Subject: Gear reducer for the main axis of our handling robot

We build handling robots for machining shops and need a compact planetary gear reducer for a main axis, of whatever tooth form suits. The joint has no other bearing, so the reducer must also carry the arm. We need 3,000 a year, at a works cost below €1,100.

It must give 1,400 Nm at 15 rpm for 6,000 hours, 3,500 Nm when starting and stopping, and survive 7,000 Nm in a collision. The arm adds a tilting moment of 3,500 Nm and a thrust of 13,000 N. Top speed is 45 rpm, with endless rotation. With 3% of the rated torque applied each way, lost motion must stay within 1 arcmin; at our 1.5 m reach that is already 0.4 mm.

The body may be 120 mm long, not counting the input shaft, and weigh 32 kg. It sits in our base casting: a 240 H7 bore, 20 mm deep, with twelve M12 screws on a 260 mm circle. The moving link has a 110 mm spigot, 2.5 mm deep and open in the middle to 60 mm, and 21 holes for M8 screws on a 182 mm circle, in three groups of seven, 10° apart.

The motor rides on the moving link and drives through its centre. It gives 24 Nm and turns at up to 4,500 rpm. Its hub has a JIS D 2001 spline, 15 x 10 x 1.25, and is held by an M12 x 1 nut. We fill the grease; our castings close both ends. Coolant mist and dust must stay out at the running gap and at the 240 mm bore.

Your gear shop would make it. We understand that its lathe swings 280 mm, and that its grinder places bores no closer than 0.01 mm.

## Design

## What the joint asks of the gears

I size the unit about 12% above the brief: 1,568 Nm rated, 3,920 Nm in acceleration, 7,840 Nm in shock, 3,920 Nm of tilting moment and 14,700 N of thrust.

The motor sets the ratio. At 80% efficiency, 1,568 / (24 x 0.8) asks for at least 82. Its speed allows at most 4,500 / 45 = 100.

## About 90 to 1 with one arcminute

| Layout | At the brief's limits | Verdict |
|---|---|---|
| Two toothed planetary stages | 1 arcmin at a 100 mm ring radius is 0.029 mm; a usual 0.1 mm of tooth backlash gives 3.4 arcmin | Too loose |
| One cycloid stage, central crank | 90 pins on a 208 mm circle stand 7.3 mm apart; throw below 104/90 = 1.16 mm; the eccentric runs at 4,000 rpm | More than twice the grooves to grind |
| Spur stage, then cycloid on three cranks | 40 pins; cranks run at 1,800 rpm | Chosen |

A 13-tooth pinion drives three 29-tooth gears, and the discs have 39 lobes in 40 pins. Between motor and joint this gives 40 x 29/13 = 89.2. The tooth sum, 42, divides by three, so three identical gears mesh at 120° with their cranks in phase.

The cycloid stage divides the play of the first stage by 40. About 0.11 mm at the gear's 36.25 mm pitch radius is 10.4 arcmin there, but 0.26 at the output.

## How many discs

One disc would push the main bearings sideways with 1,568 / 0.080 = 19.6 kN, as the pin forces meet 40 x 2 = 80 mm from the axis. Two discs half a turn apart cancel this. A third would share the load further, but adds 15 mm and about 4.5 kg. The body would then be 122 mm long and weigh about 33.5 kg, over both limits. I take two.

Each disc is 14.8 mm wide. The throw is 2 mm, below the 104/40 = 2.6 mm at which the lobe form breaks down. The windows clear the carrier's pillars by 3 mm, so 1 mm is left in the orbit.

## Crank bearings that last

The cranks stand 53 mm from the axis. Each passes 1,568 / (3 x 0.053) = 9.9 kN to its two bearings, about 4.9 kN each, at 600 rpm. A 25 x 47 ball bearing, rated near 12 kN, would last (12/4.9)³ million turns, or about 400 hours. Tapered roller bearings 33005 fill the same diameters. With the couple from the two discs added, I estimate 8,000 hours.

## Carrying the arm

Two angular contact bearings, 180 x 225 x 22, sit at the ends of the pin ring, 54.6 mm between centres. Back to back, their 25° contact lines widen this to about 149 mm, so the tilting moment puts 3,920 / 0.149 = 26 kN on each. Face to face, the spread shrinks to about 40 mm and the load rises to 98 kN.

The carrier holds the front bearing and the hold flange the rear one. Screwing the two together preloads the bearings through a ground shim. The pin ring is 31 mm wide and the disc room 30, so the main bearings stand clear of the discs.

## Tying the output halves together

Half the torque reaches the hold flange and returns through three pillars. Six M12 screws at 110 Nm pull about 110 / (0.2 x 0.012) = 46 kN each. With friction of 0.12 at 68 mm radius they hold about 2,250 Nm, but the shock brings 3,920. Three 10 mm dowels at 53 mm radius take the rest, about 10.5 kN each.

The pillar roots have a 4 mm radius, sunk 2 mm into the floor. The same radius standing on the floor would foul the front disc.

## Closing the play

The shop cannot place grooves and bores closer than 0.01 mm, and finer work weighs on the cost aim. To need as little of it as possible, I buy the pins as rollers in grades of 0.001 mm and pick one grade for each unit. Needle rollers are graded too. Gears and cranks are gauged after hardening and paired to leave at most 0.01 mm of spline play.

## Materials and processes

A steel billet for the case would weigh 45 kg for a piece of about 6 kg. The cost aim decides for castings.

| Piece | Material | Process and what it asks |
|---|---|---|
| Case | Ductile iron | Sand cast, turned; grooves and bearing seats ground in one holding, so grooves open at both ends |
| Carrier, hold flange | Ductile iron | Sand cast, turned, drilled, the carrier also milled; joined, then seats and bores ground as a pair |
| Front and rear discs | 16MnCr5 | Forged, milled, carburised; lobes form-ground from the crank bores |
| Crankshafts | 16MnCr5 | Turned, hobbed, carburised, ground; an index hole clocks every step |
| Spur gears, pinion | 16MnCr5 | Turned, broached, hobbed, carburised; through bores |
| Input shaft | 16MnCr5 | Turned, hobbed, hardened except the thread, ground |
| Crank washers | Steel C45 | Stamped, hardened, ground flat |
| Preload shim | Spring steel | Laser-cut from hardened strip, ground to the gauged gap |

The flange is 279 mm across, which the lathe just swings.

Bearings, needle cages, pins, rings, bearing shims, screws, dowels and seals are bought. A 204 x 230 x 12 shaft seal with a dust lip closes the running gap. An O-ring, squeezed from 3.5 to 2.8 mm, closes the 240 mm bore.

## Order of assembly

1. Fit the cranks' front retaining rings and the front main bearing to the carrier, and lower the case over it.
2. Build discs, cranks, needle cages, washers and tapered bearings as one set. Lower it over the pillars.
3. Slide in the 40 pins and lay in the shim.
4. Add the hold flange with its bearing, line it up with setting pins and draw it down at 20 Nm. Press in the dowels with the output face on the anvil, so that no bearing takes the force. Tighten to 110 Nm.
5. Fit the input shaft with its bearings and front retaining ring, then the rear bearing shims and retaining rings.
6. Fit the main seal, then the gears dimple by dimple between their circlips. Press on the pinion and add the O-ring.

## Check against the brief

| Target | Verdict |
|---|---|
| Lost motion 1 arcmin | **Missed.** Estimated 1.0 in the mean, up to 1.3 at the loosest place. Thicker pins would close this but bind at the tightest place, so before release the pin grooves and crank bores must be placed closer than 0.01 mm, on a finer grinder than the shop's. The model doesn't include this closer placing yet. How close, and at what price against the €1,100, has to be worked out |
| 1,400 Nm for 6,000 h | To be tested; crank bearings estimated at 8,000 h at 1,568 Nm |
| 3,500 Nm starting and stopping | To be tested; the pillar roots govern in fatigue |
| 7,000 Nm shock | To be tested; margins below |
| Tilting 3,500 Nm, thrust 13,000 N | To be tested; main bearing ratings to be confirmed |
| 45 rpm, endless | Met for speed: motor at 4,015 rpm of its 4,500, no stops. The heat of steady running at 45 rpm has still to be worked out |
| 24 Nm motor | To be tested; enough if efficiency exceeds 1,400 / (24 x 89.2) = 65% |
| Length 120 mm | Met: 107 mm, including 3 mm of pinion ahead of the output face |
| Mass 32 kg | Met by calculation: about 29 kg |
| Mating sizes | Met as drawn: 240 h7 pilot, the unit reaching 16.5 mm into the 20 mm bore; twelve 13 mm holes on 260 mm; 110 H7 register, 3 mm deep for the 2.5 mm spigot; 39 mm pinion in its 60 mm opening; 21 M8 threads on 182 mm; 15 x 10 x 1.25 spline and M12 x 1 thread |
| Dust and coolant | To be tested |
| €1,100 | Not costed; served by castings, catalogue bearings and graded pins. All pieces must be priced before release |
| 3,000 a year | Processes chosen for it; capacity to be confirmed |

These weak spots stay open:

- At 7,840 Nm I estimate 33.9 kN on a crank bearing that bears about 38 at rest, up to 53 kN on a needle cage that bears 55, and 292 MPa at a pillar root against a yield of 320. Uneven sharing between cranks and pillars must be worked out before release; if it uses up these margins, the bearings, cages or pillars must grow.
- Between a third and three quarters of the sets should match at the first try. The others need other discs, cranks or bearings. The share with closer placing has to be worked out for 3,000 a year.
- Discs 5 K warmer than the case may pinch the tightest pins by up to 0.004 mm. The closer placing must leave room for this.
- The front cones sit on 13 of their 17 mm, to leave run-out for the spline cutter. If a sum shows that this seat is too short for the shock, the neck must be shortened and the spline cut with a smaller hob.
- The crank washers guide the needle cages endwise on as little as 1 mm of overlap, which the test must watch. If the cages wear there, the washers must be made wider.

design.py (build123d, millimetres) builds the pieces and their assembly, and ends with product, the parts list, where each made piece names the folder of its shop programs. Its other words: bodies: what moves as one, the first standing still; joins: how the copies of a body hold; joints: a tree, each at 0 in the pose drawn; flexible: thin and springy; loops: pins that close a linkage; couples: gears, screws, belts and cables; order: each copy with the way it comes from, and how far; show: about six seconds of the product at work; stands: false if it is held, hung or bolted down; mounted: what a wall, door or bench holds; part_of: the larger machine; yearly: how many are made in a year; spec: the ratings, loads, sizes and flows of such a product; tolerances: datums, sizes and fits that matter, by piece.

FILE: design.py
"""Two-stage cycloidal reducer for a robot joint, frame size 160."""
from math import acos, cos, degrees, pi, radians, sin, tan
from typing import NamedTuple

from build123d import *

# Every piece has its axis along z. Names in _Z are depths behind the output face.


class Teeth(NamedTuple):
    count: int
    module: float
    angle: float
    shift: float
    backlash: float
    tip_d: float
    dedendum: float = 1.25

    @property
    def root_d(self):
        return self.module * (self.count + 2 * (self.shift - self.dedendum))


# First stage
GEAR = Teeth(29, 2.5, 25, -0.1, 0.05, 77)
PINION = Teeth(13, 2.5, 25, 0.3, 0.05, 39)
CRANK_SPLINE = Teeth(14, 1.25, 20, 0.8, 0, 19.75, dedendum=1)  # involute spline JIS D 2001, 20 x 14 x 1.25
INPUT_SPLINE = Teeth(10, 1.25, 20, 0.8, 0.03, 14.75, dedendum=1)  # involute spline JIS D 2001, 15 x 10 x 1.25, sliding fit
GEAR_PLAY = 0.01  # on its spline: gears and cranks are gauged after hardening, and paired
PINION_PLAY = 0.06  # on its spline, which is cut soft: room for what the quench moves; the pinion is centred by its hub
GEAR_CHORDS = 10  # to a flank of the gear's spline; they keep within 0.001 of the involute
SPLINE_PITCH = 360 / CRANK_SPLINE.count
CRANKS, CRANK_R = 3, 53
GEAR_Z, GEAR_BACK_Z = 4.5, 15
GEAR_ROOT_FILLET, PINION_ROOT_FILLET = 0.6, 0.9
GEAR_RECESS_D, GEAR_SEAT_Z, GEAR_RECESS_FILLET = 40, 7.5, 0.8
PINION_Z, PINION_BACK_Z = -3, 16
HUB_D, HUB_BORE, HUB_END_Z, HUB_FILLET = 26, 19.97, 27.5, 0.8  # pressed on the bearing seat of the input shaft

# Cycloid stage
PINS, PIN_D, PIN_L, PIN_R = 40, 10, 30.8, 104
# Lobes and pin grooves are form-ground. The relief frees tips and hollows; the fill, even all round, closes the flanks again
LOBES, THROW, LOBE_RELIEF, LOBE_FILL = PINS - 1, 2, 0.02, 0.008
MESH_Z, MESH_W = 45, 30
MESH_BACK_Z = MESH_Z + MESH_W
PIN_RING_Z, PIN_RING_W = MESH_Z - 0.5, MESH_W + 1  # wider than the room of the discs, which so clear the main bearings
PIN_RING_BACK_Z = PIN_RING_Z + PIN_RING_W
DISC_PLAY = 0.1
DISC_W = MESH_W / 2 - 2 * DISC_PLAY
DISC_HOLE_D, WINDOW_PLAY = 36, THROW + 1
CLAMP_D, CLAMP_R, CLAMP_ANGLE = 6.6, 82, 25  # a disc is held by these holes for cutting; in use they pass grease
ECCENTRIC_D, CAGE_D, CAGE_W = 38, 50, 14
CAGE_RELIEF = 4.5  # a chamfer that keeps the orbiting cages off the crank bores
CAGE_PLAY = 0.002  # set by the grade of the rollers
RATIO = PINS * GEAR.count / PINION.count  # 89.2 with the carrier fixed, one more with the case fixed
RATED_NM, MOTOR_NM, TILT_NM, THRUST_N = 1568, 24, 3920, 14700  # 3.4 kW at the input for 15 rpm at the output

# Bearings and their rings
MAIN_BORE, MAIN_D, MAIN_W, MAIN_SHOULDER_D = 180, 225, 22, 194  # 71836 AC, class P4: it centres the discs in the pin ring
SHIM_D, SHIM_T = MAIN_D - 1, 1.6  # lies loose on the pin ring, under the rear bearing
FRONT_MAIN_Z, REAR_MAIN_Z = PIN_RING_Z - MAIN_W, PIN_RING_BACK_Z + SHIM_T
CONE_BORE, JOURNAL_D, BORE_D = 25, 20, 47  # 33005, class P5, on the cranks; 6204 on the input shaft
TAPER_W, CONE_W, CUP_W, BALL_W = 17, 17, 14, 14
CONE_SEAT_D, BALL_SEAT_D = CONE_BORE + 0.02, JOURNAL_D + 0.01  # n5, k5
MAIN_SEAT_D, MAIN_HOUSING_D = MAIN_BORE + 0.025, MAIN_D - 0.01  # m5; K6, so that the rear bearing lifts out with the hold flange
WASHER_BORE, WASHER_T = CONE_BORE + 0.3, 1.5
WASHER_D = CAGE_D - 2 * THROW - 2
FRONT_CUP_Z, REAR_CUP_Z = MESH_Z - WASHER_T - TAPER_W, MESH_BACK_Z + WASHER_T + TAPER_W
FRONT_BALL_Z, REAR_BALL_Z = 28, 92  # the outer faces of the input bearings
RING_T, RING_GROOVE_D, RING_GROOVE_W = 1.75, 49.5, 1.85  # DIN 472, 47
PACK_BORE, PACK_D, PACK_T = 37, 46.8, 1  # DIN 988, 37 x 47
FRONT_GROOVES_Z = [z - RING_T for z in (FRONT_BALL_Z, *CRANKS * [FRONT_CUP_Z])]  # the centre bore first, then those of the cranks
REAR_RINGS_Z = [z + PACK_T for z in (REAR_BALL_Z, *CRANKS * [REAR_CUP_Z])]
REAR_GROOVES_Z = [z + RING_T - RING_GROOVE_W for z in REAR_RINGS_Z]
CLIP_T, CLIP_GROOVE_D, CLIP_GROOVE_W = 1.2, 19, 1.3  # DIN 471, 20

# Case
FLANGE_D = 279  # 280 would touch the bed of the lathe
FLANGE_Z, FLANGE_BACK_Z, FLANGE_FILLET = 67.5, 87.5, 0.4
BOLTS, BOLT_D, BOLT_R = 12, 13, 130  # clearance for M12
JACK_D, JACK_DRILL, JACK_ANGLES = 10, 8.5, (-15, 165)  # M10 jacking holes
CASE_Z, BODY_D, PILOT_D, PILOT_Z = 8, 239, 240, 51  # both pilots h7
CASE_BACK_Z, PIN_RING_D = 101, 209
ORING_Z, ORING_CORD, ORING_GROOVE_D, ORING_GROOVE_W = 96.5, 3.5, 234.4, 5
SEAL_D, NOTCHES, NOTCH_R, NOTCH_SIZE = 230, 30, 109, (3, 4.6)
SEAL_BACK_Z, SEAL_PRESS = 20, 0.3

# Carrier and hold flange
OUTPUT_D, LENGTH = 204, 104  # h7
REGISTER_D, REGISTER_Z, RECESS_D, POCKET_D, FLOOR_Z = 110, 3, 100, 88, 18  # register H7
TAPS, TAP_R, TAP_STEP = 7, 91, 10
TAP_D, TAP_DRILL, TAP_MOUTH = 8, 6.8, 9  # M8
TAP_DEPTH, TAP_DRILL_DEPTH = 14, 18
WELL_D, SCREW_R, SCREW_ANGLE = 15, 68, 9
WELL_DEPTH = 42
SCREW_D, SCREW_DRILL, SCREW_L, SCREW_THREAD = 12, 10.2, 35, 22  # M12
SCREW_CLEAR_D, SCREW_BORE_D, SCREW_SEAT_Z = 13.5, 20, 91
DOWEL_D, DOWEL_L, DOWEL_R, DOWEL_Z, DOWEL_FLOOR_Z = 10, 40, 53, 58, 55  # ISO 8735 m6 in H7
PILLAR_R, PILLAR_WALL = 49, 14
ROOT_R, ROOT_DEPTH = 4, 2  # the round root of a pillar is sunk into the floor, so that the front disc clears it
LIFT_D, LIFT_DRILL, LIFT_R = 8, 6.8, 40  # M8 screws in these threads push the hold flange off the pillars
GREASE_R, GREASE_ANGLE = 70, 32
LIP_Z, DISH_D, DISH_Z = REAR_MAIN_Z + MAIN_W, 162, 100

# Crankshaft and input shaft
CRANK_Z = 4
CENTRE_D, CENTRE_MOUTH, CENTRE_DEPTH = 2, 4.25, 4  # DIN 332 A2
SPLINE_END_Z, CRANK_NECK_D, NECK_END_Z = 18, 16.8, 28.5  # the hob runs out in the neck
INDEX_D, INDEX_R, INDEX_DEPTH = 3, 6, 5  # the datum hole for throws, spline and dimple
DIMPLE_D, DIMPLE_DEPTH, GEAR_DIMPLE_R = 1, 0.2, 13.5  # a gear is in time when its dimple stands by that of its crank
CRANK_DIMPLE_R = 8
TIP_Z, TIP_D, TIP_FLATS = -33, 10, 8
THREAD_Z, THREAD_END_Z, THREAD_D, THREAD_PITCH, RELIEF_D = -28.5, -21.5, 12, 1, 10.4  # M12 x 1
INPUT_SPLINE_Z = -20
INPUT_SPLINE_END_Z, INPUT_NECK_D, INPUT_SEAT_Z, COLLAR_D = 7, 11.8, 19, 26
INPUT_PLAY = 0.1  # at each end, set by a shim
COLLAR_Z, COLLAR_BACK_Z = FRONT_BALL_Z + BALL_W + INPUT_PLAY, REAR_BALL_Z - BALL_W - INPUT_PLAY
UNDERCUT_W, UNDERCUT_DEPTH = 1, 0.6
CHAMFER, LEAD_IN = 0.5, 1.5

CARRIER_ANGLE, CRANK_ANGLE, NOTCH_ANGLE = -128, -87, -8.5
CLIP_ANGLE = CRANK_ANGLE - SPLINE_PITCH  # open over the dimples
LABEL_SIZE, LABEL_R, LABEL_ANGLE, LABEL_SKEW = (18.5, 50), 81, -69, 2
CASE_ANGLE = CARRIER_ANGLE + (CRANK_ANGLE - CARRIER_ANGLE) / PINS + 2 * 360 / PINS  # pins in mesh with the lobes
GEAR_ANGLE = CRANK_ANGLE - 180 - SPLINE_PITCH / 2  # dimple by dimple
PINION_ANGLE = CARRIER_ANGLE + ((CARRIER_ANGLE + 180 - GEAR_ANGLE) * GEAR.count + 180 - 3 * 360) / PINION.count  # in mesh


def polar(r, angle):
    return r * cos(radians(angle)), r * sin(radians(angle))


CRANK_ANGLES = [k * 360 / CRANKS for k in range(CRANKS)]
PILLAR_ANGLES = [a + 180 / CRANKS for a in CRANK_ANGLES]
CRANK_AT = [polar(CRANK_R, a) for a in CRANK_ANGLES]
BORE_AT = [(0, 0), *CRANK_AT]
DOWEL_AT = [polar(DOWEL_R, a) for a in PILLAR_ANGLES]
LIFT_AT = [polar(LIFT_R, a) for a in PILLAR_ANGLES]
SCREW_AT = [polar(SCREW_R, a + side * SCREW_ANGLE) for a in PILLAR_ANGLES for side in (-1, 1)]
TAP_AT = [polar(TAP_R, a + (k - TAPS // 2) * TAP_STEP) for a in PILLAR_ANGLES for k in range(TAPS)]
BOLT_AT = [polar(BOLT_R, k * 360 / BOLTS) for k in range(BOLTS)]
JACK_AT = [polar(BOLT_R, a) for a in JACK_ANGLES]
CLAMP_AT = [polar(CLAMP_R, a + side * CLAMP_ANGLE) for a in CRANK_ANGLES for side in (-1, 1)]
GREASE_AT = [polar(GREASE_R, a + GREASE_ANGLE) for a in CRANK_ANGLES]
PIN_AT = [polar(PIN_R, k * 360 / PINS) for k in range(PINS)]
INDEX_AT = (0, INDEX_R)  # toward the front throw
CRANK_DIMPLE_AT, GEAR_DIMPLE_AT = polar(CRANK_DIMPLE_R, 90 - SPLINE_PITCH), polar(GEAR_DIMPLE_R, 180 - SPLINE_PITCH / 2)
UPWARD = (Align.CENTER, Align.CENTER, Align.MIN)


def turned(*corners):
    """A body of revolution from (diameter, z) corners."""
    with BuildPart() as body:
        with BuildSketch(Plane.XZ):
            Polygon(*[(d / 2, z) for d, z in corners], align=None)
        revolve(axis=Axis.Z)
    return body.part


def ring(bore, outside, z0, z1):
    return turned((bore, z0), (outside, z0), (outside, z1), (bore, z1))


def corner(body, d, z):
    """The round edge of a turned body at that diameter and depth."""
    return body.edges().filter_by(GeomType.CIRCLE).sort_by_distance((d / 2, 0, z))[0]


def drilled(d, z0, z1, mouth=0):
    """The room of a hole from z0 to z1, with a 118 degree point and a chamfered mouth."""
    way = 1 if z1 > z0 else -1
    entry = [(mouth, z0), (d, z0 + way * (mouth - d) / 2)] if mouth else [(d, z0)]
    return turned((0, z0), *entry, (d, z1), (0, z1 + way * 0.3 * d))


def undercut(seat_d, shoulder_z, way):
    """The round-bottomed run-out of a ground seat, which leaves its shoulder toward way."""
    with BuildPart() as room:
        with BuildSketch(Plane.XZ):
            with Locations((seat_d / 2, shoulder_z + way * UNDERCUT_W / 2)):
                SlotOverall(2 * UNDERCUT_DEPTH, UNDERCUT_W)
        revolve(axis=Axis.Z)
    return room.part


def countersink(d, z, way, size=CHAMFER):
    """The room of a 45 degree chamfer at the mouth of a bore, which runs from z toward way."""
    return turned((0, z), (d + 2 * size, z), (d, z + way * size), (0, z + way * size))


def ring_grooves(depths):
    return [Pos(at) * ring(0, RING_GROOVE_D, z, z + RING_GROOVE_W) for at, z in zip(BORE_AT, depths)]


def centre_holes(z0, z1):
    cone = (CENTRE_MOUTH - CENTRE_D) / 2 / tan(radians(30))
    return [turned((0, z), (CENTRE_MOUTH, z), (CENTRE_D, z + way * cone), (CENTRE_D, z + way * CENTRE_DEPTH),
                   (0, z + way * (CENTRE_DEPTH + 0.3 * CENTRE_D))) for z, way in ((z0, 1), (z1, -1))]


def flank(teeth, d0, d1, play=0, steps=4):
    """(radius, angle from the tooth's middle) along an involute flank."""
    pitch_d, alpha = teeth.module * teeth.count, radians(teeth.angle)
    base_d = pitch_d * cos(alpha)
    thick = teeth.module * (pi / 2 + 2 * teeth.shift * tan(alpha)) - teeth.backlash + play
    d0 = max(d0, base_d)
    points = []
    for d in (d0 + (d1 - d0) * k / steps for k in range(steps + 1)):
        roll = acos(base_d / d)
        points.append((d / 2, degrees(thick / pitch_d + tan(alpha) - alpha - tan(roll) + roll)))
    return points


def tooth_gaps(teeth, root_fillet=0):
    """All gaps of a wheel, one of them on -x."""
    half = 180 / teeth.count
    side = flank(teeth, teeth.root_d + 2 * root_fillet, teeth.tip_d + 0.4)
    with BuildSketch() as gap:
        with BuildLine():
            right = Spline(*[polar(r, a - half) for r, a in side])
            left = Spline(*[polar(r, half - a) for r, a in side])
            ThreePointArc(right @ 0, (teeth.root_d / 2, 0), left @ 0)
            Polyline(right @ 1, (teeth.tip_d / 2 + 1, 0), left @ 1)
        make_face()
    with BuildSketch() as gaps:
        with PolarLocations(0, teeth.count, 180):
            add(gap.sketch)
    return gaps.sketch


def spline_bore(teeth, play, chords=4):
    """Corners of the broached bore that takes a spline. A key lies on +x."""
    side = flank(teeth, teeth.root_d + 0.5, teeth.tip_d + 0.4, play, chords)
    tooth = [(r, -a) for r, a in side] + side[::-1]
    return [polar(r, a + (k + 0.5) * 360 / teeth.count) for k in range(teeth.count) for r, a in tooth]


def lobe_point(t, away=0):
    """The lobe form at t degrees: an epitrochoid on the relieved pin circle, less the pin's radius, plus the fill."""
    pin, swing = Vector(polar(PIN_R - LOBE_RELIEF, t)), Vector(polar(THROW, PINS * t))
    return pin - swing - (pin - swing * PINS).normalized() * (PIN_D / 2 - LOBE_FILL - away)


def pillar_corners(angle):
    return [polar(PILLAR_R, angle), polar(SCREW_R, angle - SCREW_ANGLE), polar(SCREW_R, angle + SCREW_ANGLE)]


def pillars(grown=0):
    with BuildSketch() as sketch:
        for angle in PILLAR_ANGLES:
            Polygon(*pillar_corners(angle), align=None)
        offset(amount=PILLAR_WALL + grown)
    return sketch.sketch


def root_grooves():
    """The room of a ball that runs round each pillar."""
    with BuildPart() as room:
        for path in (Pos(Z=MESH_Z - ROOT_DEPTH + ROOT_R) * pillars(ROOT_R)).wires():
            with BuildSketch(Plane(path @ 0, x_dir=(0, 0, 1), z_dir=path % 0)):
                Circle(ROOT_R)
            sweep(path=path)
    return room.part


def make_case():
    c, groove = CHAMFER, ORING_GROOVE_W / 2
    with BuildPart() as case:
        add(turned(
            (SEAL_D + 2.5, CASE_Z), (BODY_D - 2 * c, CASE_Z), (BODY_D, CASE_Z + c),
            (BODY_D, PILOT_Z - 1), (PILOT_D, PILOT_Z), (PILOT_D, FLANGE_Z),
            (FLANGE_D - 4 * c, FLANGE_Z), (FLANGE_D, FLANGE_Z + 2 * c),
            (FLANGE_D, FLANGE_BACK_Z - 2 * c), (FLANGE_D - 4 * c, FLANGE_BACK_Z), (PILOT_D, FLANGE_BACK_Z),
            (PILOT_D, ORING_Z - groove), (ORING_GROOVE_D, ORING_Z - groove),
            (ORING_GROOVE_D, ORING_Z + groove), (PILOT_D, ORING_Z + groove),
            (PILOT_D, CASE_BACK_Z - 2 * c), (PILOT_D - 2 * c, CASE_BACK_Z),
            (MAIN_D + 2 * c, CASE_BACK_Z), (MAIN_HOUSING_D, CASE_BACK_Z - c), (MAIN_HOUSING_D, PIN_RING_BACK_Z),
            (PIN_RING_D, PIN_RING_BACK_Z), (PIN_RING_D, PIN_RING_Z), (MAIN_HOUSING_D, PIN_RING_Z),
            (MAIN_HOUSING_D, SEAL_BACK_Z + c), (MAIN_D + 2 * c, SEAL_BACK_Z), (SEAL_D, SEAL_BACK_Z), (SEAL_D, CASE_Z + LEAD_IN)))
        fillet(corner(case, PILOT_D, FLANGE_Z), FLANGE_FILLET)
        with Locations(PIN_AT):
            add(drilled(PIN_D, PIN_RING_BACK_Z, PIN_RING_Z, PIN_D + 2 * c), mode=Mode.SUBTRACT)
        with BuildSketch(Plane.XY.offset(FLANGE_Z)):
            with Locations(BOLT_AT):
                Circle(BOLT_D / 2)
            with Locations(JACK_AT):
                Circle(JACK_D / 2)
        extrude(amount=FLANGE_BACK_Z - FLANGE_Z, mode=Mode.SUBTRACT)
        with Locations(JACK_AT):
            add(countersink(JACK_D, FLANGE_Z, 1), mode=Mode.SUBTRACT)
    return case.part


def make_carrier():
    c = CHAMFER
    with BuildPart() as carrier:
        add(turned(
            (REGISTER_D + 2 * c, 0), (OUTPUT_D - 2 * LEAD_IN, 0), (OUTPUT_D, LEAD_IN), (OUTPUT_D, FRONT_MAIN_Z - 2),
            (MAIN_SHOULDER_D, FRONT_MAIN_Z - 1), (MAIN_SHOULDER_D, FRONT_MAIN_Z), (MAIN_SEAT_D, FRONT_MAIN_Z),
            (MAIN_SEAT_D, MESH_Z - c), (MAIN_BORE - 2 * c, MESH_Z), (0, MESH_Z), (0, FLOOR_Z),
            (RECESS_D, FLOOR_Z), (RECESS_D, REGISTER_Z), (REGISTER_D, REGISTER_Z), (REGISTER_D, c)))
        with BuildSketch(Plane.XY.offset(MESH_Z)):
            add(pillars())
        extrude(amount=MESH_W)
        with BuildSketch(Plane.XY.offset(MESH_Z)):
            add(pillars(ROOT_R / 2))
        extrude(amount=ROOT_R - ROOT_DEPTH)
        add(root_grooves(), mode=Mode.SUBTRACT)
        with Locations(CRANK_AT):
            Cylinder(POCKET_D / 2, FLOOR_Z, align=UPWARD, mode=Mode.SUBTRACT)
            add(countersink(BORE_D, MESH_Z, -1, CAGE_RELIEF), mode=Mode.SUBTRACT)
        with Locations(BORE_AT):
            add(turned((0, FLOOR_Z), (BORE_D + 2 * c, FLOOR_Z), (BORE_D, FLOOR_Z + c), (BORE_D, MESH_Z), (0, MESH_Z)), mode=Mode.SUBTRACT)
        add(ring_grooves(FRONT_GROOVES_Z), mode=Mode.SUBTRACT)
        with Locations(TAP_AT):
            add(drilled(TAP_DRILL, 0, TAP_DRILL_DEPTH, TAP_MOUTH), mode=Mode.SUBTRACT)
            Cylinder(TAP_D / 2, TAP_DEPTH, align=UPWARD, mode=Mode.SUBTRACT)
        with Locations(SCREW_AT):
            add(drilled(WELL_D, 0, WELL_DEPTH), mode=Mode.SUBTRACT)
            add(drilled(SCREW_DRILL, MESH_BACK_Z, WELL_DEPTH, SCREW_D + 2 * c), mode=Mode.SUBTRACT)
            add(ring(0, SCREW_D, MESH_BACK_Z - SCREW_THREAD, MESH_BACK_Z), mode=Mode.SUBTRACT)
        with Locations(DOWEL_AT):
            add(drilled(DOWEL_D, MESH_BACK_Z, DOWEL_FLOOR_Z, DOWEL_D + 2 * c), mode=Mode.SUBTRACT)
    return carrier.part


def make_hold_flange():
    c = CHAMFER
    with BuildPart() as flange:
        add(turned(
            (0, MESH_BACK_Z), (MAIN_BORE - 2 * c, MESH_BACK_Z), (MAIN_SEAT_D, MESH_BACK_Z + c), (MAIN_SEAT_D, LIP_Z),
            (MAIN_SHOULDER_D, LIP_Z), (MAIN_SHOULDER_D, LENGTH - c), (MAIN_SHOULDER_D - 2 * c, LENGTH),
            (DISH_D + 2 * (LENGTH - DISH_Z), LENGTH), (DISH_D, DISH_Z), (0, DISH_Z)))
        with Locations(Plane.XY.offset(DISH_Z)):
            with Locations(BORE_AT):
                CounterSinkHole(BORE_D / 2, BORE_D / 2 + c, counter_sink_angle=90)
            with Locations(SCREW_AT):
                CounterBoreHole(SCREW_CLEAR_D / 2, SCREW_BORE_D / 2, DISH_Z - SCREW_SEAT_Z)
            with Locations(GREASE_AT):
                Hole(CLAMP_D / 2)
            with Locations(DOWEL_AT):
                CounterSinkHole(DOWEL_D / 2, DOWEL_D / 2 + c, counter_sink_angle=90)
            with Locations(LIFT_AT):
                CounterSinkHole(LIFT_D / 2, LIFT_D / 2 + c, counter_sink_angle=90)
        add(ring_grooves(REAR_GROOVES_Z), mode=Mode.SUBTRACT)
        with Locations(CRANK_AT):
            add(countersink(BORE_D, MESH_BACK_Z, 1, CAGE_RELIEF), mode=Mode.SUBTRACT)
    return flange.part


def make_disc(phase):
    """phase: 0 puts a hollow on +x, 0.5 a lobe."""
    pitch, steps = 360 / LOBES, 60
    with BuildPart() as disc:
        with BuildSketch():
            with BuildLine():
                for lobe in range(LOBES):
                    Spline(*[lobe_point((lobe + 0.5 + k / steps) * pitch).rotate(Axis.Z, phase * pitch) for k in range(steps + 1)])
            make_face()
            Circle(DISC_HOLE_D / 2, mode=Mode.SUBTRACT)
            with Locations(CRANK_AT):
                Circle(CAGE_D / 2, mode=Mode.SUBTRACT)
            with Locations(CLAMP_AT):
                Circle(CLAMP_D / 2, mode=Mode.SUBTRACT)
            add(pillars(WINDOW_PLAY), mode=Mode.SUBTRACT)
        extrude(amount=DISC_W)
        with Locations(CRANK_AT):
            add(countersink(CAGE_D, DISC_W, -1), mode=Mode.SUBTRACT)  # leads the rollers in
    return disc.part


def make_front_disc():
    return make_disc(0)


def make_rear_disc():
    return make_disc(0.5)

def make_crankshaft():
    c, tip_d, middle_z = CHAMFER, CRANK_SPLINE.tip_d, MESH_Z + MESH_W / 2
    with BuildPart() as crank:
        add(turned(
            (0, CRANK_Z), (tip_d - c, CRANK_Z), (tip_d, CRANK_Z + c / 2), (tip_d, SPLINE_END_Z),
            (CRANK_NECK_D, SPLINE_END_Z), (CRANK_NECK_D, NECK_END_Z), (CONE_SEAT_D - 2 * LEAD_IN, NECK_END_Z + c),
            (CONE_SEAT_D, NECK_END_Z + c + LEAD_IN), (CONE_SEAT_D, REAR_CUP_Z - c), (CONE_BORE - 2 * c, REAR_CUP_Z), (0, REAR_CUP_Z)))
        for z, way in ((MESH_Z, -1), (MESH_BACK_Z, 1)):  # the eccentrics
            with Locations((0, -way * THROW)):
                add(turned((0, z), (ECCENTRIC_D - 2 * c, z), (ECCENTRIC_D, z - way * c), (ECCENTRIC_D, middle_z), (0, middle_z)))
                add(undercut(ECCENTRIC_D, middle_z, way), mode=Mode.SUBTRACT)
            add(undercut(CONE_SEAT_D, z, way), mode=Mode.SUBTRACT)
        for z in (GEAR_SEAT_Z - CLIP_GROOVE_W, GEAR_BACK_Z):
            add(ring(CLIP_GROOVE_D, CONE_BORE, z, z + CLIP_GROOVE_W), mode=Mode.SUBTRACT)
        with BuildSketch(Plane.XY.offset(CRANK_Z)):
            add(tooth_gaps(CRANK_SPLINE))
        extrude(amount=SPLINE_END_Z - CRANK_Z, mode=Mode.SUBTRACT)
        add(centre_holes(CRANK_Z, REAR_CUP_Z), mode=Mode.SUBTRACT)
        with Locations(INDEX_AT):
            add(drilled(INDEX_D, REAR_CUP_Z, REAR_CUP_Z - INDEX_DEPTH), mode=Mode.SUBTRACT)
        with Locations(CRANK_DIMPLE_AT):
            add(drilled(DIMPLE_D, CRANK_Z, CRANK_Z + DIMPLE_DEPTH), mode=Mode.SUBTRACT)
    return crank.part


def make_spur_gear():
    with BuildPart() as gear:
        add(ring(0, GEAR.tip_d, GEAR_Z, GEAR_BACK_Z))
        add(ring(0, GEAR_RECESS_D, GEAR_Z, GEAR_SEAT_Z), mode=Mode.SUBTRACT)
        fillet(corner(gear, GEAR_RECESS_D, GEAR_SEAT_Z), GEAR_RECESS_FILLET)
        with BuildSketch(Plane.XY.offset(GEAR_Z)):
            add(tooth_gaps(GEAR, GEAR_ROOT_FILLET))
            Polygon(*spline_bore(CRANK_SPLINE, GEAR_PLAY, GEAR_CHORDS), align=None)
        extrude(amount=GEAR_BACK_Z - GEAR_Z, mode=Mode.SUBTRACT)
        with Locations(GEAR_DIMPLE_AT):
            add(drilled(DIMPLE_D, GEAR_SEAT_Z, GEAR_SEAT_Z + DIMPLE_DEPTH), mode=Mode.SUBTRACT)
    return gear.part


def make_pinion():
    with BuildPart() as pinion:
        add(ring(0, PINION.tip_d, PINION_Z, PINION_BACK_Z))
        add(ring(0, HUB_D, PINION_BACK_Z, HUB_END_Z))
        add(turned((0, INPUT_SEAT_Z), (HUB_BORE, INPUT_SEAT_Z), (HUB_BORE, HUB_END_Z - CHAMFER),
                   (HUB_BORE + 2 * CHAMFER, HUB_END_Z), (0, HUB_END_Z)), mode=Mode.SUBTRACT)
        fillet([corner(pinion, HUB_D, PINION_BACK_Z), corner(pinion, HUB_BORE, INPUT_SEAT_Z)], HUB_FILLET)
        with BuildSketch(Plane.XY.offset(PINION_Z)):
            add(tooth_gaps(PINION, PINION_ROOT_FILLET))
            Polygon(*spline_bore(INPUT_SPLINE, PINION_PLAY), align=None)
        extrude(amount=INPUT_SEAT_Z - PINION_Z, mode=Mode.SUBTRACT)
    return pinion.part


def make_input_shaft():
    c, tip_d = CHAMFER, INPUT_SPLINE.tip_d
    with BuildPart() as shaft:
        add(turned(
            (0, TIP_Z), (TIP_D - 2 * c, TIP_Z), (TIP_D, TIP_Z + c), (TIP_D, THREAD_Z),
            (THREAD_D, THREAD_Z + 1), (THREAD_D, THREAD_END_Z), (RELIEF_D, THREAD_END_Z), (RELIEF_D, INPUT_SPLINE_Z),
            (tip_d - 2, INPUT_SPLINE_Z), (tip_d, INPUT_SPLINE_Z + 1), (tip_d, INPUT_SPLINE_END_Z),
            (INPUT_NECK_D, INPUT_SPLINE_END_Z), (INPUT_NECK_D, INPUT_SEAT_Z),
            (JOURNAL_D - 4 * c, INPUT_SEAT_Z), (BALL_SEAT_D, INPUT_SEAT_Z + 2 * c), (BALL_SEAT_D, COLLAR_Z),
            (COLLAR_D, COLLAR_Z), (COLLAR_D, COLLAR_BACK_Z), (BALL_SEAT_D, COLLAR_BACK_Z),
            (BALL_SEAT_D, REAR_BALL_Z - c), (JOURNAL_D - 2 * c, REAR_BALL_Z), (0, REAR_BALL_Z)))
        fillet(corner(shaft, INPUT_NECK_D, INPUT_SEAT_Z), UNDERCUT_W / 2)
        add([undercut(BALL_SEAT_D, COLLAR_Z, -1), undercut(BALL_SEAT_D, COLLAR_BACK_Z, 1)], mode=Mode.SUBTRACT)
        with BuildSketch(Plane.XY.offset(INPUT_SPLINE_Z)):
            add(tooth_gaps(INPUT_SPLINE))
        extrude(amount=INPUT_SPLINE_END_Z - INPUT_SPLINE_Z, mode=Mode.SUBTRACT)
        with BuildSketch(Plane.XY.offset(TIP_Z)):
            Circle(THREAD_D / 2)
            Rectangle(THREAD_D, TIP_FLATS, mode=Mode.SUBTRACT)
        extrude(amount=THREAD_Z - TIP_Z, mode=Mode.SUBTRACT)
        add(centre_holes(TIP_Z, REAR_BALL_Z), mode=Mode.SUBTRACT)
    return shaft.part


def make_crank_washer():
    return ring(WASHER_BORE, WASHER_D, 0, WASHER_T)


def make_preload_shim():
    return ring(PIN_RING_D, SHIM_D, 0, SHIM_T)


# Bought pieces


def make_seal():
    lip_d, rim_d, z = OUTPUT_D - 0.4, SEAL_D + SEAL_PRESS, CASE_Z
    with BuildPart() as seal:
        add(turned(
            (210, z), (215, z), (215.4, z + 0.2), (221, z + 0.2), (221.4, z + 0.5), (SEAL_D - 2, z + 0.5), (rim_d, z + 1.7),
            (rim_d, SEAL_BACK_Z), (SEAL_D - 5, SEAL_BACK_Z), (SEAL_D - 5, z + 3.5), (211, z + 3.5), (211, z + 10),
            (207, z + 10), (lip_d, z + 8), (207, z + 3.5), (lip_d, z + 1.2), (lip_d + 1, z + 0.6), (209, z + 1.5)))
        with BuildSketch(Plane.XY.offset(z)):
            with PolarLocations(NOTCH_R, NOTCHES):
                Rectangle(*NOTCH_SIZE)
        extrude(amount=1.5, mode=Mode.SUBTRACT)
    return seal.part


def make_circlip():
    with BuildPart() as clip:
        with BuildSketch():
            with Locations((-0.6, 0)):
                Circle(11.5)
            with PolarLocations(11.4, 2, -15, 30, endpoint=True):
                RectangleRounded(4.4, 4.2, 1.2)
                Circle(1, mode=Mode.SUBTRACT)
            Circle(CLIP_GROOVE_D / 2, mode=Mode.SUBTRACT)
            Rectangle(15, 1.5, align=(Align.MIN, Align.CENTER), mode=Mode.SUBTRACT)
        extrude(amount=CLIP_T)
    return clip.part


def make_retaining_ring():
    with BuildPart() as clip:
        with BuildSketch():
            Circle(RING_GROOVE_D / 2)
            with Locations((1, 0)):
                Circle(21.3, mode=Mode.SUBTRACT)
            with PolarLocations(21.3, 2, -17, 34, endpoint=True):
                Circle(3)
                Circle(1.25, mode=Mode.SUBTRACT)
            Rectangle(30, 7, align=(Align.MIN, Align.CENTER), mode=Mode.SUBTRACT)
        extrude(amount=RING_T)
    return clip.part


def make_main_inner():
    """Both rings of a main bearing have z = 0 at the side toward the pins."""
    return turned((MAIN_BORE, 0), (MAIN_SHOULDER_D, 0), (202, 8), (202, 14), (196, MAIN_W), (MAIN_BORE + 2, MAIN_W), (MAIN_BORE, MAIN_W - 1))


def make_main_outer():
    return turned((208, 0), (MAIN_D - 2, 0), (MAIN_D, 1), (MAIN_D, MAIN_W), (214, MAIN_W), (202.1, 14), (202.1, 8))


def make_cone():
    """Cone and cup have z = 0 at the cone's back face."""
    return turned((CONE_BORE, 0), (35, 0), (43.4, 3.5), (38.8, 15.5), (32, CONE_W), (CONE_BORE, CONE_W))


def make_cup():
    return turned((43.7, TAPER_W - CUP_W), (BORE_D, TAPER_W - CUP_W), (BORE_D, TAPER_W), (38.3, TAPER_W))


def make_ball_ring(seat_d, track_d):
    """Either ring of a 6204."""
    return turned((seat_d, 0), (track_d, 0), (track_d, 3), (track_d + 2, BALL_W / 2), (track_d, BALL_W - 3), (track_d, BALL_W), (seat_d, BALL_W))


def make_screw():
    with BuildPart() as screw:
        add(turned((0, -SCREW_L), (SCREW_D - 1.2, -SCREW_L), (SCREW_D, 0.6 - SCREW_L), (SCREW_D, 0), (18, 0), (18, 10.8), (15.8, 12), (0, 12)))
        with BuildSketch(Plane.XY.offset(12)):
            RegularPolygon(5, 6, major_radius=False)
        extrude(amount=-6.6, mode=Mode.SUBTRACT)
    return screw.part


def make_dowel():
    """With an M6 thread to pull it by."""
    d, top = DOWEL_D + 0.01, DOWEL_L
    return turned((0, 0), (d - 1.5, 0), (d, 3), (d, top - 0.5), (d - 1, top), (6, top), (6, top - 10), (5, top - 10), (5, top - 16), (0, top - 17.5))


def make_label():
    with BuildPart() as label:
        with BuildSketch():
            RectangleRounded(*LABEL_SIZE, 1.5)
        extrude(amount=-0.15)
    return label.part


# Places
UNIT = Location((0, 0, FLANGE_D / 2), (-90, 0, 0))
ON_CASE, ON_CARRIER, ON_INPUT = (UNIT * Rot(Z=a) for a in (CASE_ANGLE, CARRIER_ANGLE, PINION_ANGLE))
BORES = [ON_CARRIER * Pos(at) * Rot(Z=-CARRIER_ANGLE) for at in BORE_AT]
AXLES = BORES[1:]
ON_CRANK = [axle * Rot(Z=CRANK_ANGLE - 90) for axle in AXLES]
FRONT_THROW, REAR_THROW = (Pos(polar(way * THROW, CRANK_ANGLE)) for way in (1, -1))
FLIP = Rot(X=180)

if __name__ == "__main__":
    pin, cage = ring(0, PIN_D, -PIN_L / 2, PIN_L / 2), ring(ECCENTRIC_D + CAGE_PLAY, CAGE_D, 0, CAGE_W)
    main_inner, main_outer, cone, cup = make_main_inner(), make_main_outer(), make_cone(), make_cup()
    ball_inner, ball_outer = make_ball_ring(JOURNAL_D, 28.6), make_ball_ring(BORE_D, 28.7)
    crank, gear, washer, screw, dowel = make_crankshaft(), make_spur_gear(), make_crank_washer(), make_screw(), make_dowel()
    circlip, retaining_ring, pack = make_circlip(), make_retaining_ring(), ring(PACK_BORE, PACK_D, 0, PACK_T)
    mains = [Pos(Z=PIN_RING_Z) * FLIP, Pos(Z=REAR_MAIN_Z)]
    tapers = [Pos(Z=MESH_Z - WASHER_T) * FLIP, Pos(Z=MESH_BACK_Z + WASHER_T)]
    balls = [Pos(Z=COLLAR_Z - BALL_W), Pos(Z=COLLAR_BACK_Z)]
    cages = [FRONT_THROW * Pos(Z=MESH_Z + 0.3), REAR_THROW * Pos(Z=MESH_BACK_Z - CAGE_W - 0.3)]
    assembly = Compound(children=[
        ON_CASE * make_case(),  # Case-1
        ON_CARRIER * make_carrier(),  # Carrier-1
        ON_CARRIER * make_hold_flange(),  # Hold flange-1
        UNIT * FRONT_THROW * Location((0, 0, MESH_Z + DISC_PLAY), CARRIER_ANGLE) * make_front_disc(),  # Front disc-1
        UNIT * REAR_THROW * Location((0, 0, MESH_BACK_Z - DISC_PLAY), CARRIER_ANGLE) * FLIP * make_rear_disc(),  # Rear disc-1
        *[place * crank for place in ON_CRANK],  # Crankshaft
        *[axle * Rot(Z=GEAR_ANGLE) * gear for axle in AXLES],  # Spur gear
        ON_INPUT * make_input_shaft(),  # Input shaft-1
        ON_INPUT * make_pinion(),  # Pinion-1
        *[axle * Pos(Z=z) * washer for z in (MESH_Z - WASHER_T, MESH_BACK_Z) for axle in AXLES],  # Crank washer
        UNIT * Pos(Z=PIN_RING_BACK_Z) * make_preload_shim(),  # Preload shim-1
        *[ON_CASE * Pos(*at, PIN_RING_Z + PIN_RING_W / 2) * pin for at in PIN_AT],  # Ring pin
        *[UNIT * place * main_inner for place in mains],  # Main bearing inner ring
        *[UNIT * place * main_outer for place in mains],  # Main bearing outer ring
        *[axle * place * cone for place in tapers for axle in AXLES],  # Crank bearing cone
        *[axle * place * cup for place in tapers for axle in AXLES],  # Crank bearing cup
        *[axle * place * cage for place in cages for axle in AXLES],  # Needle bearing
        *[UNIT * place * ball_inner for place in balls],  # Input bearing inner ring
        *[UNIT * place * ball_outer for place in balls],  # Input bearing outer ring
        *[bore * Pos(Z=z - PACK_T) * pack for bore, z in zip(BORES, REAR_RINGS_Z)],  # Bearing shim
        *[bore * Pos(Z=z) * retaining_ring for side in (FRONT_GROOVES_Z, REAR_RINGS_Z) for bore, z in zip(BORES, side)],  # Retaining ring
        *[axle * Location((0, 0, z), CLIP_ANGLE) * circlip for z in (GEAR_SEAT_Z - CLIP_T, GEAR_BACK_Z) for axle in AXLES],  # Circlip
        *[ON_CARRIER * Pos(*at, SCREW_SEAT_Z) * screw for at in SCREW_AT],  # Carrier screw, thread lock
        *[ON_CARRIER * Pos(*at, DOWEL_Z) * dowel for at in DOWEL_AT],  # Dowel
        UNIT * Rot(Z=NOTCH_ANGLE) * make_seal(),  # Main seal-1
        UNIT * Pos(Z=ORING_Z) * Torus((ORING_GROOVE_D + ORING_CORD) / 2, ORING_CORD / 2),  # O-ring-1
        UNIT * Rot(Z=LABEL_ANGLE) * Location((LABEL_R, 0, 0), LABEL_SKEW) * make_label(),  # Label-1
    ])


def copies(name, *numbers):
    return [f"{name}-{n}" for n in numbers]


def point(place, z=0):
    return list((place * Pos(Z=z)).position)


def hinge(name, on, place, z):
    return {"name": name, "type": "hinge", "on": on, "moves": name, "at": point(place, z), "axis": BACK}


def put(names, way, travel):
    return {"put": names, "from": way, "travel": travel}


def fit(d, z, size, at=(0, 0), **more):
    return {"at": [*at, z], "d": d, "size": size, **more}


def level(d, z, place, angle=180):
    return {"at": [*polar(d / 2, angle), z], "place": place}


def drawing(datums, *features, form=None, notes=()):
    """form: the limits of a face that is neither flat nor round, for the title block; notes say how it is gauged."""
    sheet = {"general": "ISO 2768-mK", "datums": datums, "features": features}
    return {**sheet, "general": f"{sheet['general']}; {form}", "notes": notes} if form else sheet


def pair_drawing(seat_z, shoulder_z, bore_z, grooves_z, *features):
    """For the carrier and the hold flange, which share their bores and dowels. The crank bores are K6."""
    return drawing(
        [[-DOWEL_R - DOWEL_D, 0, MESH_BACK_Z], [MAIN_SEAT_D / 2, 0, seat_z], [CRANK_R + BORE_D / 2, 0, bore_z]],
        fit(MAIN_SEAT_D, seat_z, "js5"), level(MAIN_SHOULDER_D - 4, shoulder_z, 0.05), fit(BORE_D, bore_z, "H6", position=0.02),
        *[fit(BORE_D, bore_z, [-0.013, 0.003], at, position=0.01, ra=0.8) for at in CRANK_AT],
        *[{"at": [x, y + (BORE_D + RING_GROOVE_D) / 4, z], "place": 0.05} for (x, y), z in zip(BORE_AT, grooves_z)], *features)


FRONT, BACK = [0, -1, 0], [0, 1, 0]
ARM_L = 500  # the lever of the tilting moment
EACH, REAR, BOTH = (1, 2, 3), (4, 5, 6), range(1, 7)
DISCS = [("front disc", FRONT_THROW, MESH_Z + MESH_W / 4), ("rear disc", REAR_THROW, MESH_BACK_Z - MESH_W / 4)]
MAIN_BEARING = {"bought": "angular contact ball bearing 71836 AC P4, 180 x 225 x 22", "material": "bearing steel 100Cr6", "finish": "steel", "grams": 1000}
CRANK_BEARING = {"bought": "tapered roller bearing 33005 P5, 25 x 47 x 17", "material": "bearing steel 100Cr6", "finish": "steel", "grams": 65}
DISC_DRAWING = drawing([[CLAMP_R + 5, 0, 0], *[[x + CAGE_D / 2, y, DISC_W / 2] for x, y in CRANK_AT[:2]]], level(2 * CLAMP_R + 10, DISC_W, 0.01, 0),
                       *[fit(CAGE_D, DISC_W / 2, "JS5", at, position=0.01, ra=0.2) for at in CRANK_AT],
                       form="lobe profile 0.006 to A B C", notes=[
                           "All lobes, all round: the zone lies evenly about the drawn form, and holds form, pitch and run-out to the crank bores. Ra 0.4",
                           "Every disc is scanned on the CMM at 20 C, after grinding"])
GEAR_STEEL = "case-hardening steel 16MnCr5"

product = {
    "name": "Cycloidal robot joint reducer",
    "yearly": 3000,
    "part_of": "industrial robot",
    "stands": False,
    "mounted": ["Case-1"],
    "pieces": {
        "Case": {"folder": "case", "material": "ductile iron", "finish": "steel"},
        "Carrier": {"folder": "carrier", "material": "ductile iron", "finish": "steel"},
        "Hold flange": {"folder": "hold_flange", "material": "ductile iron", "finish": "steel"},
        "Front disc": {"folder": "front_disc", "material": GEAR_STEEL, "finish": "steel"},
        "Rear disc": {"folder": "rear_disc", "material": GEAR_STEEL, "finish": "steel"},
        "Crankshaft": {"folder": "crankshaft", "material": GEAR_STEEL, "finish": "steel"},
        "Spur gear": {"folder": "spur_gear", "material": GEAR_STEEL, "finish": "steel"},
        "Pinion": {"folder": "pinion", "material": GEAR_STEEL, "finish": "steel"},
        "Input shaft": {"folder": "input_shaft", "material": GEAR_STEEL, "finish": "steel"},
        "Crank washer": {"folder": "crank_washer", "material": "steel C45", "finish": "steel"},
        # Ground to the gauged gap, 1.3 to 2.3 thick, to preload the main bearings; drawn at its usual size
        "Preload shim": {"folder": "preload_shim", "material": "spring steel", "finish": "steel"},
        # In grades of 0.001, from 9.99 up to the size of the case's grooves. A unit takes the smallest that brings its backlash to 1 arcmin
        # at the loosest place, cold. If the mesh then has under 0.1 arcmin of free turn at the tightest place, the set is matched anew
        "Ring pin": {"bought": "cylindrical roller 10 x 30.8, hardened and lapped", "material": "bearing steel 100Cr6", "finish": "steel"},
        "Main bearing inner ring": MAIN_BEARING,
        "Main bearing outer ring": MAIN_BEARING,
        "Crank bearing cone": CRANK_BEARING,
        "Crank bearing cup": CRANK_BEARING,
        # Ordered to size, as is the main seal: 20 rollers of 6 x 12 in grades of 0.001, picked to suit eccentric and bore.
        "Needle bearing": {"bought": "needle roller and cage assembly 38 x 50 x 14", "material": "bearing steel 100Cr6", "finish": "steel", "grams": 65},
        "Input bearing inner ring": {"bought": "BEARING 6204"},
        "Input bearing outer ring": {"bought": "BEARING 6204"},
        # Picked at assembly, 0.4 to 1.4 thick in steps of 0.05, to set the bearings of each crank and of the input shaft; a pack is drawn as one ring
        "Bearing shim": {"bought": "shim ring DIN 988 37 x 47 x 1", "material": "spring steel", "finish": "steel"},
        "Retaining ring": {"bought": "internal circlip DIN 472 47 x 1.75", "material": "spring steel", "finish": "blackened steel", "flexible": True},
        "Circlip": {"bought": "external circlip DIN 471 20 x 1.2", "material": "spring steel", "finish": "blackened steel", "flexible": True},
        "Carrier screw, thread lock": {"bought": "ISO4762 M12x35", "finish": "blackened steel"},  # class 12.9, 110 Nm
        "Dowel": {"bought": "pull dowel ISO 8735 10 m6 x 40, hardened, with air flat", "material": "bearing steel 100Cr6", "finish": "steel"},

        "Main seal": {"bought": "rotary shaft seal 204 x 230 x 12, FKM, with dust lip", "material": "rubber FKM", "finish": "#5c403a rubber", "grams": 160},
        "O-ring": {"bought": "ORING 230x3.5", "material": "rubber NBR"},  # stretched 2% in its groove
        "Label": {"bought": "self-adhesive paper label 50 x 18.5", "material": "card", "finish": "#e2e2d2 paint", "grams": 0.1},
    },
    # The pins are listed with the case, though each can turn in its groove, and the cages with the discs, though they roll in them
    "bodies": {
        "case": ["Case-1"],
        "output": ["Carrier-1", "Hold flange-1", "Label-1", *copies("Carrier screw, thread lock", *BOTH), *copies("Dowel", *EACH),
                   *copies("Main bearing inner ring", 1, 2), *copies("Crank bearing cup", *BOTH),
                   *copies("Input bearing outer ring", 1, 2), *copies("Bearing shim", 1, 2, 3, 4), *copies("Retaining ring", *range(1, 9))],
        "input": ["Input shaft-1", "Pinion-1", *copies("Input bearing inner ring", 1, 2)],
        **{f"crank {n}": [f"Crankshaft-{n}", f"Spur gear-{n}", *copies("Crank washer", n, n + 3),
                          *copies("Crank bearing cone", n, n + 3), *copies("Circlip", n, n + 3)] for n in EACH},
        "front disc": ["Front disc-1", *copies("Needle bearing", *EACH)],
        "rear disc": ["Rear disc-1", *copies("Needle bearing", *REAR)],
    },
    "joins": [
        ["Main seal-1", "Case-1", "press"],
        ["Label-1", "Carrier-1", "glue"],
        ["Pinion-1", "Input shaft-1", "press"],
        ["Main bearing inner ring-1", "Carrier-1", "press"],
        ["Main bearing inner ring-2", "Hold flange-1", "press"],
        *[[ring_, "Case-1", "press"] for ring_ in copies("Main bearing outer ring", 1, 2)],
        *[[ring_, "Input shaft-1", "press"] for ring_ in copies("Input bearing inner ring", 1, 2)],
        *[[f"Crank bearing cone-{k}", f"Crankshaft-{n}", "press"] for n in EACH for k in (n, n + 3)],
        *[[f"Dowel-{n}", half, "press"] for n in EACH for half in ("Carrier-1", "Hold flange-1")],
    ],
    # Input and cranks are measured against the carrier, so they show the ratio of 89.2, not 90.2
    "joints": [
        hinge("output", "case", UNIT, MESH_Z),
        hinge("input", "output", UNIT, MESH_Z),
        *[hinge(f"crank {n}", "output", AXLES[n - 1], MESH_Z) for n in EACH],
        *[hinge(disc, "crank 1", AXLES[0] * throw, z) for disc, throw, z in DISCS],
    ],
    "loops": [
        {"between": [disc, f"crank {n}"], "at": point(AXLES[n - 1] * throw, z), "axis": BACK} for disc, throw, z in DISCS for n in (2, 3)
    ],
    "couples": [
        *[{"follows": f"crank {n}", "drive": "input", "ratio": -PINION.count / GEAR.count, "between": [f"Spur gear-{n}", "Pinion-1"]} for n in EACH],
        {"follows": "output", "drive": "crank 1", "ratio": -1 / PINS, "between": ["Front disc-1", "Ring pin-1"]},
    ],
    "order": [
        {"put": ["Carrier-1"]},
        put(copies("Retaining ring", 2, 3, 4), FRONT, 30),
        put(["Main bearing inner ring-1", "Main bearing outer ring-1"], BACK, 60),
        put(["Case-1"], BACK, 80),
        {"group": "disc set", "steps": [
            {"put": ["Front disc-1"]},
            put(copies("Needle bearing", *EACH), BACK, 20),
            put(copies("Crankshaft", *EACH), BACK, 60),
            put(copies("Needle bearing", *REAR), BACK, 40),
            put(["Rear disc-1"], BACK, 40),
            put(copies("Crank washer", *EACH), FRONT, 45),
            put(copies("Crank washer", *REAR), BACK, 20),
            # The cones are pressed on here and the cups go into their bores; each bearing is listed as one step
            *[put([f"Crank bearing cone-{n}", f"Crank bearing cup-{n}"], FRONT if n in EACH else BACK, 50) for n in BOTH]]},
        put(["@disc set"], BACK, 100),
        put(copies("Ring pin", *range(1, PINS + 1)), BACK, 60),
        put(["Preload shim-1"], BACK, 30),
        {"group": "rear half", "steps": [
            {"put": ["Hold flange-1"]},
            put(["Main bearing inner ring-2", "Main bearing outer ring-2"], FRONT, 30)]},
        put(["@rear half"], BACK, 30),
        # Two setting pins line up the dowel holes while the screws draw the hold flange down on the pillars, at 20 Nm
        put(copies("Carrier screw, thread lock", *BOTH), BACK, 50),
        # The output face lies on the anvil, so no bearing takes the press force. The screws then get their full torque
        put(copies("Dowel", *EACH), BACK, 50),
        put(["Input bearing inner ring-1", "Input bearing outer ring-1"], FRONT, 50),
        put(["Retaining ring-1"], FRONT, 30),
        {"group": "input set", "steps": [
            {"put": ["Input shaft-1"]},
            put(["Input bearing inner ring-2", "Input bearing outer ring-2"], BACK, 20)]},
        put(["@input set"], BACK, 140),
        put(copies("Bearing shim", 1, 2, 3, 4), BACK, 20),
        put(copies("Retaining ring", 5, 6, 7, 8), BACK, 20),
        put(["Main seal-1"], FRONT, 25),
        put(copies("Circlip", *REAR), FRONT, 20),
        put(copies("Spur gear", *EACH), FRONT, 20),
        put(copies("Circlip", *EACH), FRONT, 10),
        put(["Pinion-1"], FRONT, 65),
        put(["O-ring-1"], BACK, 15),
        put(["Label-1"], FRONT, 10),
    ],
    "show": [{"move": {"input": 240}, "seconds": 2, "steady": True}, {"move": {"input": 3600}, "seconds": 4, "steady": True}],
    "tolerances": {
        "Case": drawing(
            [[BOLT_R - BOLT_D / 2 - 1, 0, FLANGE_BACK_Z], [MAIN_HOUSING_D / 2, 0, FRONT_MAIN_Z + MAIN_W / 2]],
            *[fit(PILOT_D, z, "h7", position=0.04) for z in (FLANGE_Z - 5, FLANGE_BACK_Z + 3)], fit(SEAL_D, SEAL_BACK_Z - 5, "H8"),
            fit(MAIN_HOUSING_D, FRONT_MAIN_Z + MAIN_W / 2, "JS6"), fit(MAIN_HOUSING_D, LIP_Z - MAIN_W / 2, "JS6", position=0.01),
            *[level(MAIN_D - 3, z, 0.04) for z in (PIN_RING_Z, PIN_RING_BACK_Z)],
            *[fit(PIN_D, MESH_Z + MESH_W / 2, "H5", at, position=0.01, ra=0.4) for at in PIN_AT]),
        "Carrier": pair_drawing(
            FRONT_MAIN_Z + MAIN_W / 2, FRONT_MAIN_Z, FRONT_CUP_Z + CUP_W / 2, FRONT_GROOVES_Z, level(MAIN_BORE - 5, MESH_Z, 0.05, 0),
            fit(REGISTER_D, REGISTER_Z / 2, "H7", position=0.04), fit(OUTPUT_D, FLOOR_Z / 2, "h7", position=0.02, ra=0.4)),
        "Hold flange": pair_drawing(LIP_Z - MAIN_W / 2, LIP_Z, REAR_CUP_Z - CUP_W / 2, [z + RING_GROOVE_W for z in REAR_GROOVES_Z]),
        "Front disc": DISC_DRAWING,
        "Rear disc": DISC_DRAWING,
        # The index hole is the third datum: the positions of the eccentrics hold their throw and their phase
        "Crankshaft": drawing(
            [[CONE_SEAT_D / 2, 0, MESH_Z - CONE_W / 2], [0, ECCENTRIC_D / 2, MESH_Z], [*INDEX_AT, REAR_CUP_Z - INDEX_DEPTH / 2]],
            *[fit(CONE_SEAT_D, z, "js5") for z in (MESH_Z - CONE_W / 2, MESH_BACK_Z + CONE_W / 2)], level(ECCENTRIC_D - 8, MESH_BACK_Z, 0.05),
            *[fit(ECCENTRIC_D, z, "js5", (0, way * THROW), position=0.008, ra=0.2) for (*_, z), way in zip(DISCS, (1, -1))],
            form="spline 2.66/2.72 paired, phase 6'", notes=[
                "Spline, hardened, every piece: tooth thickness on the pitch circle, by full-form ring gauges, in classes of 0.005. Hob the classes that the gears call for",
                "Phase: the mean of all teeth to the throws, plus or minus, on the CMM. Run-out of the spline to the journals 0.05"]),
        "Spur gear": drawing(
            [[GEAR_RECESS_D / 2, 0, GEAR_BACK_Z], [*polar(CRANK_SPLINE.tip_d / 2 + 0.2, 180 - SPLINE_PITCH / 2), GEAR_BACK_Z - 1]],
            level(GEAR_RECESS_D - 5, GEAR_SEAT_Z, 0.05), form="spline 2.665/2.725 paired, phase 3'", notes=[
                "Spline, hardened, every piece: width of the gaps on the pitch circle, by full-form plug gauges, in classes of 0.005. Pair it with a crank one class thinner",
                "Phase: the mean of all teeth to the spline, plus or minus, on a splined arbor set by the dimple. Run-out of the teeth to the spline 0.05"]),
        # Screwed together, the pair is reamed and then has its seats and bores ground
        "together": [["Carrier", "Hold flange"]],
    },
    "spec": {
        "size": [FLANGE_D, LENGTH - TIP_Z, FLANGE_D], "grams": 26400, "rpm": 4000,
        "mates": [["Case-1", f"PCD {2 * BOLT_R}"], ["Carrier-1", f"PCD {2 * TAP_R}"], ["Carrier-1", f"M{TAP_D}"], ["Input shaft-1", "M12x1"]],
        "loads": [{"joint": "output", "newton_metres": RATED_NM}, {"on": "Carrier-1", "newtons": THRUST_N, "way": FRONT},
                  {"on": "Carrier-1", "newtons": TILT_NM * 1000 / ARM_L, "way": [0, 0, -1], "at": point(UNIT, MESH_Z + MESH_W / 2 - ARM_L)}],
        "work": [{"drive": "input", "by": "motor", "out": "output", "travel": 360 / RATIO, "newtons": RATED_NM * 1000, "rated": MOTOR_NM * 1000}],
    },
}
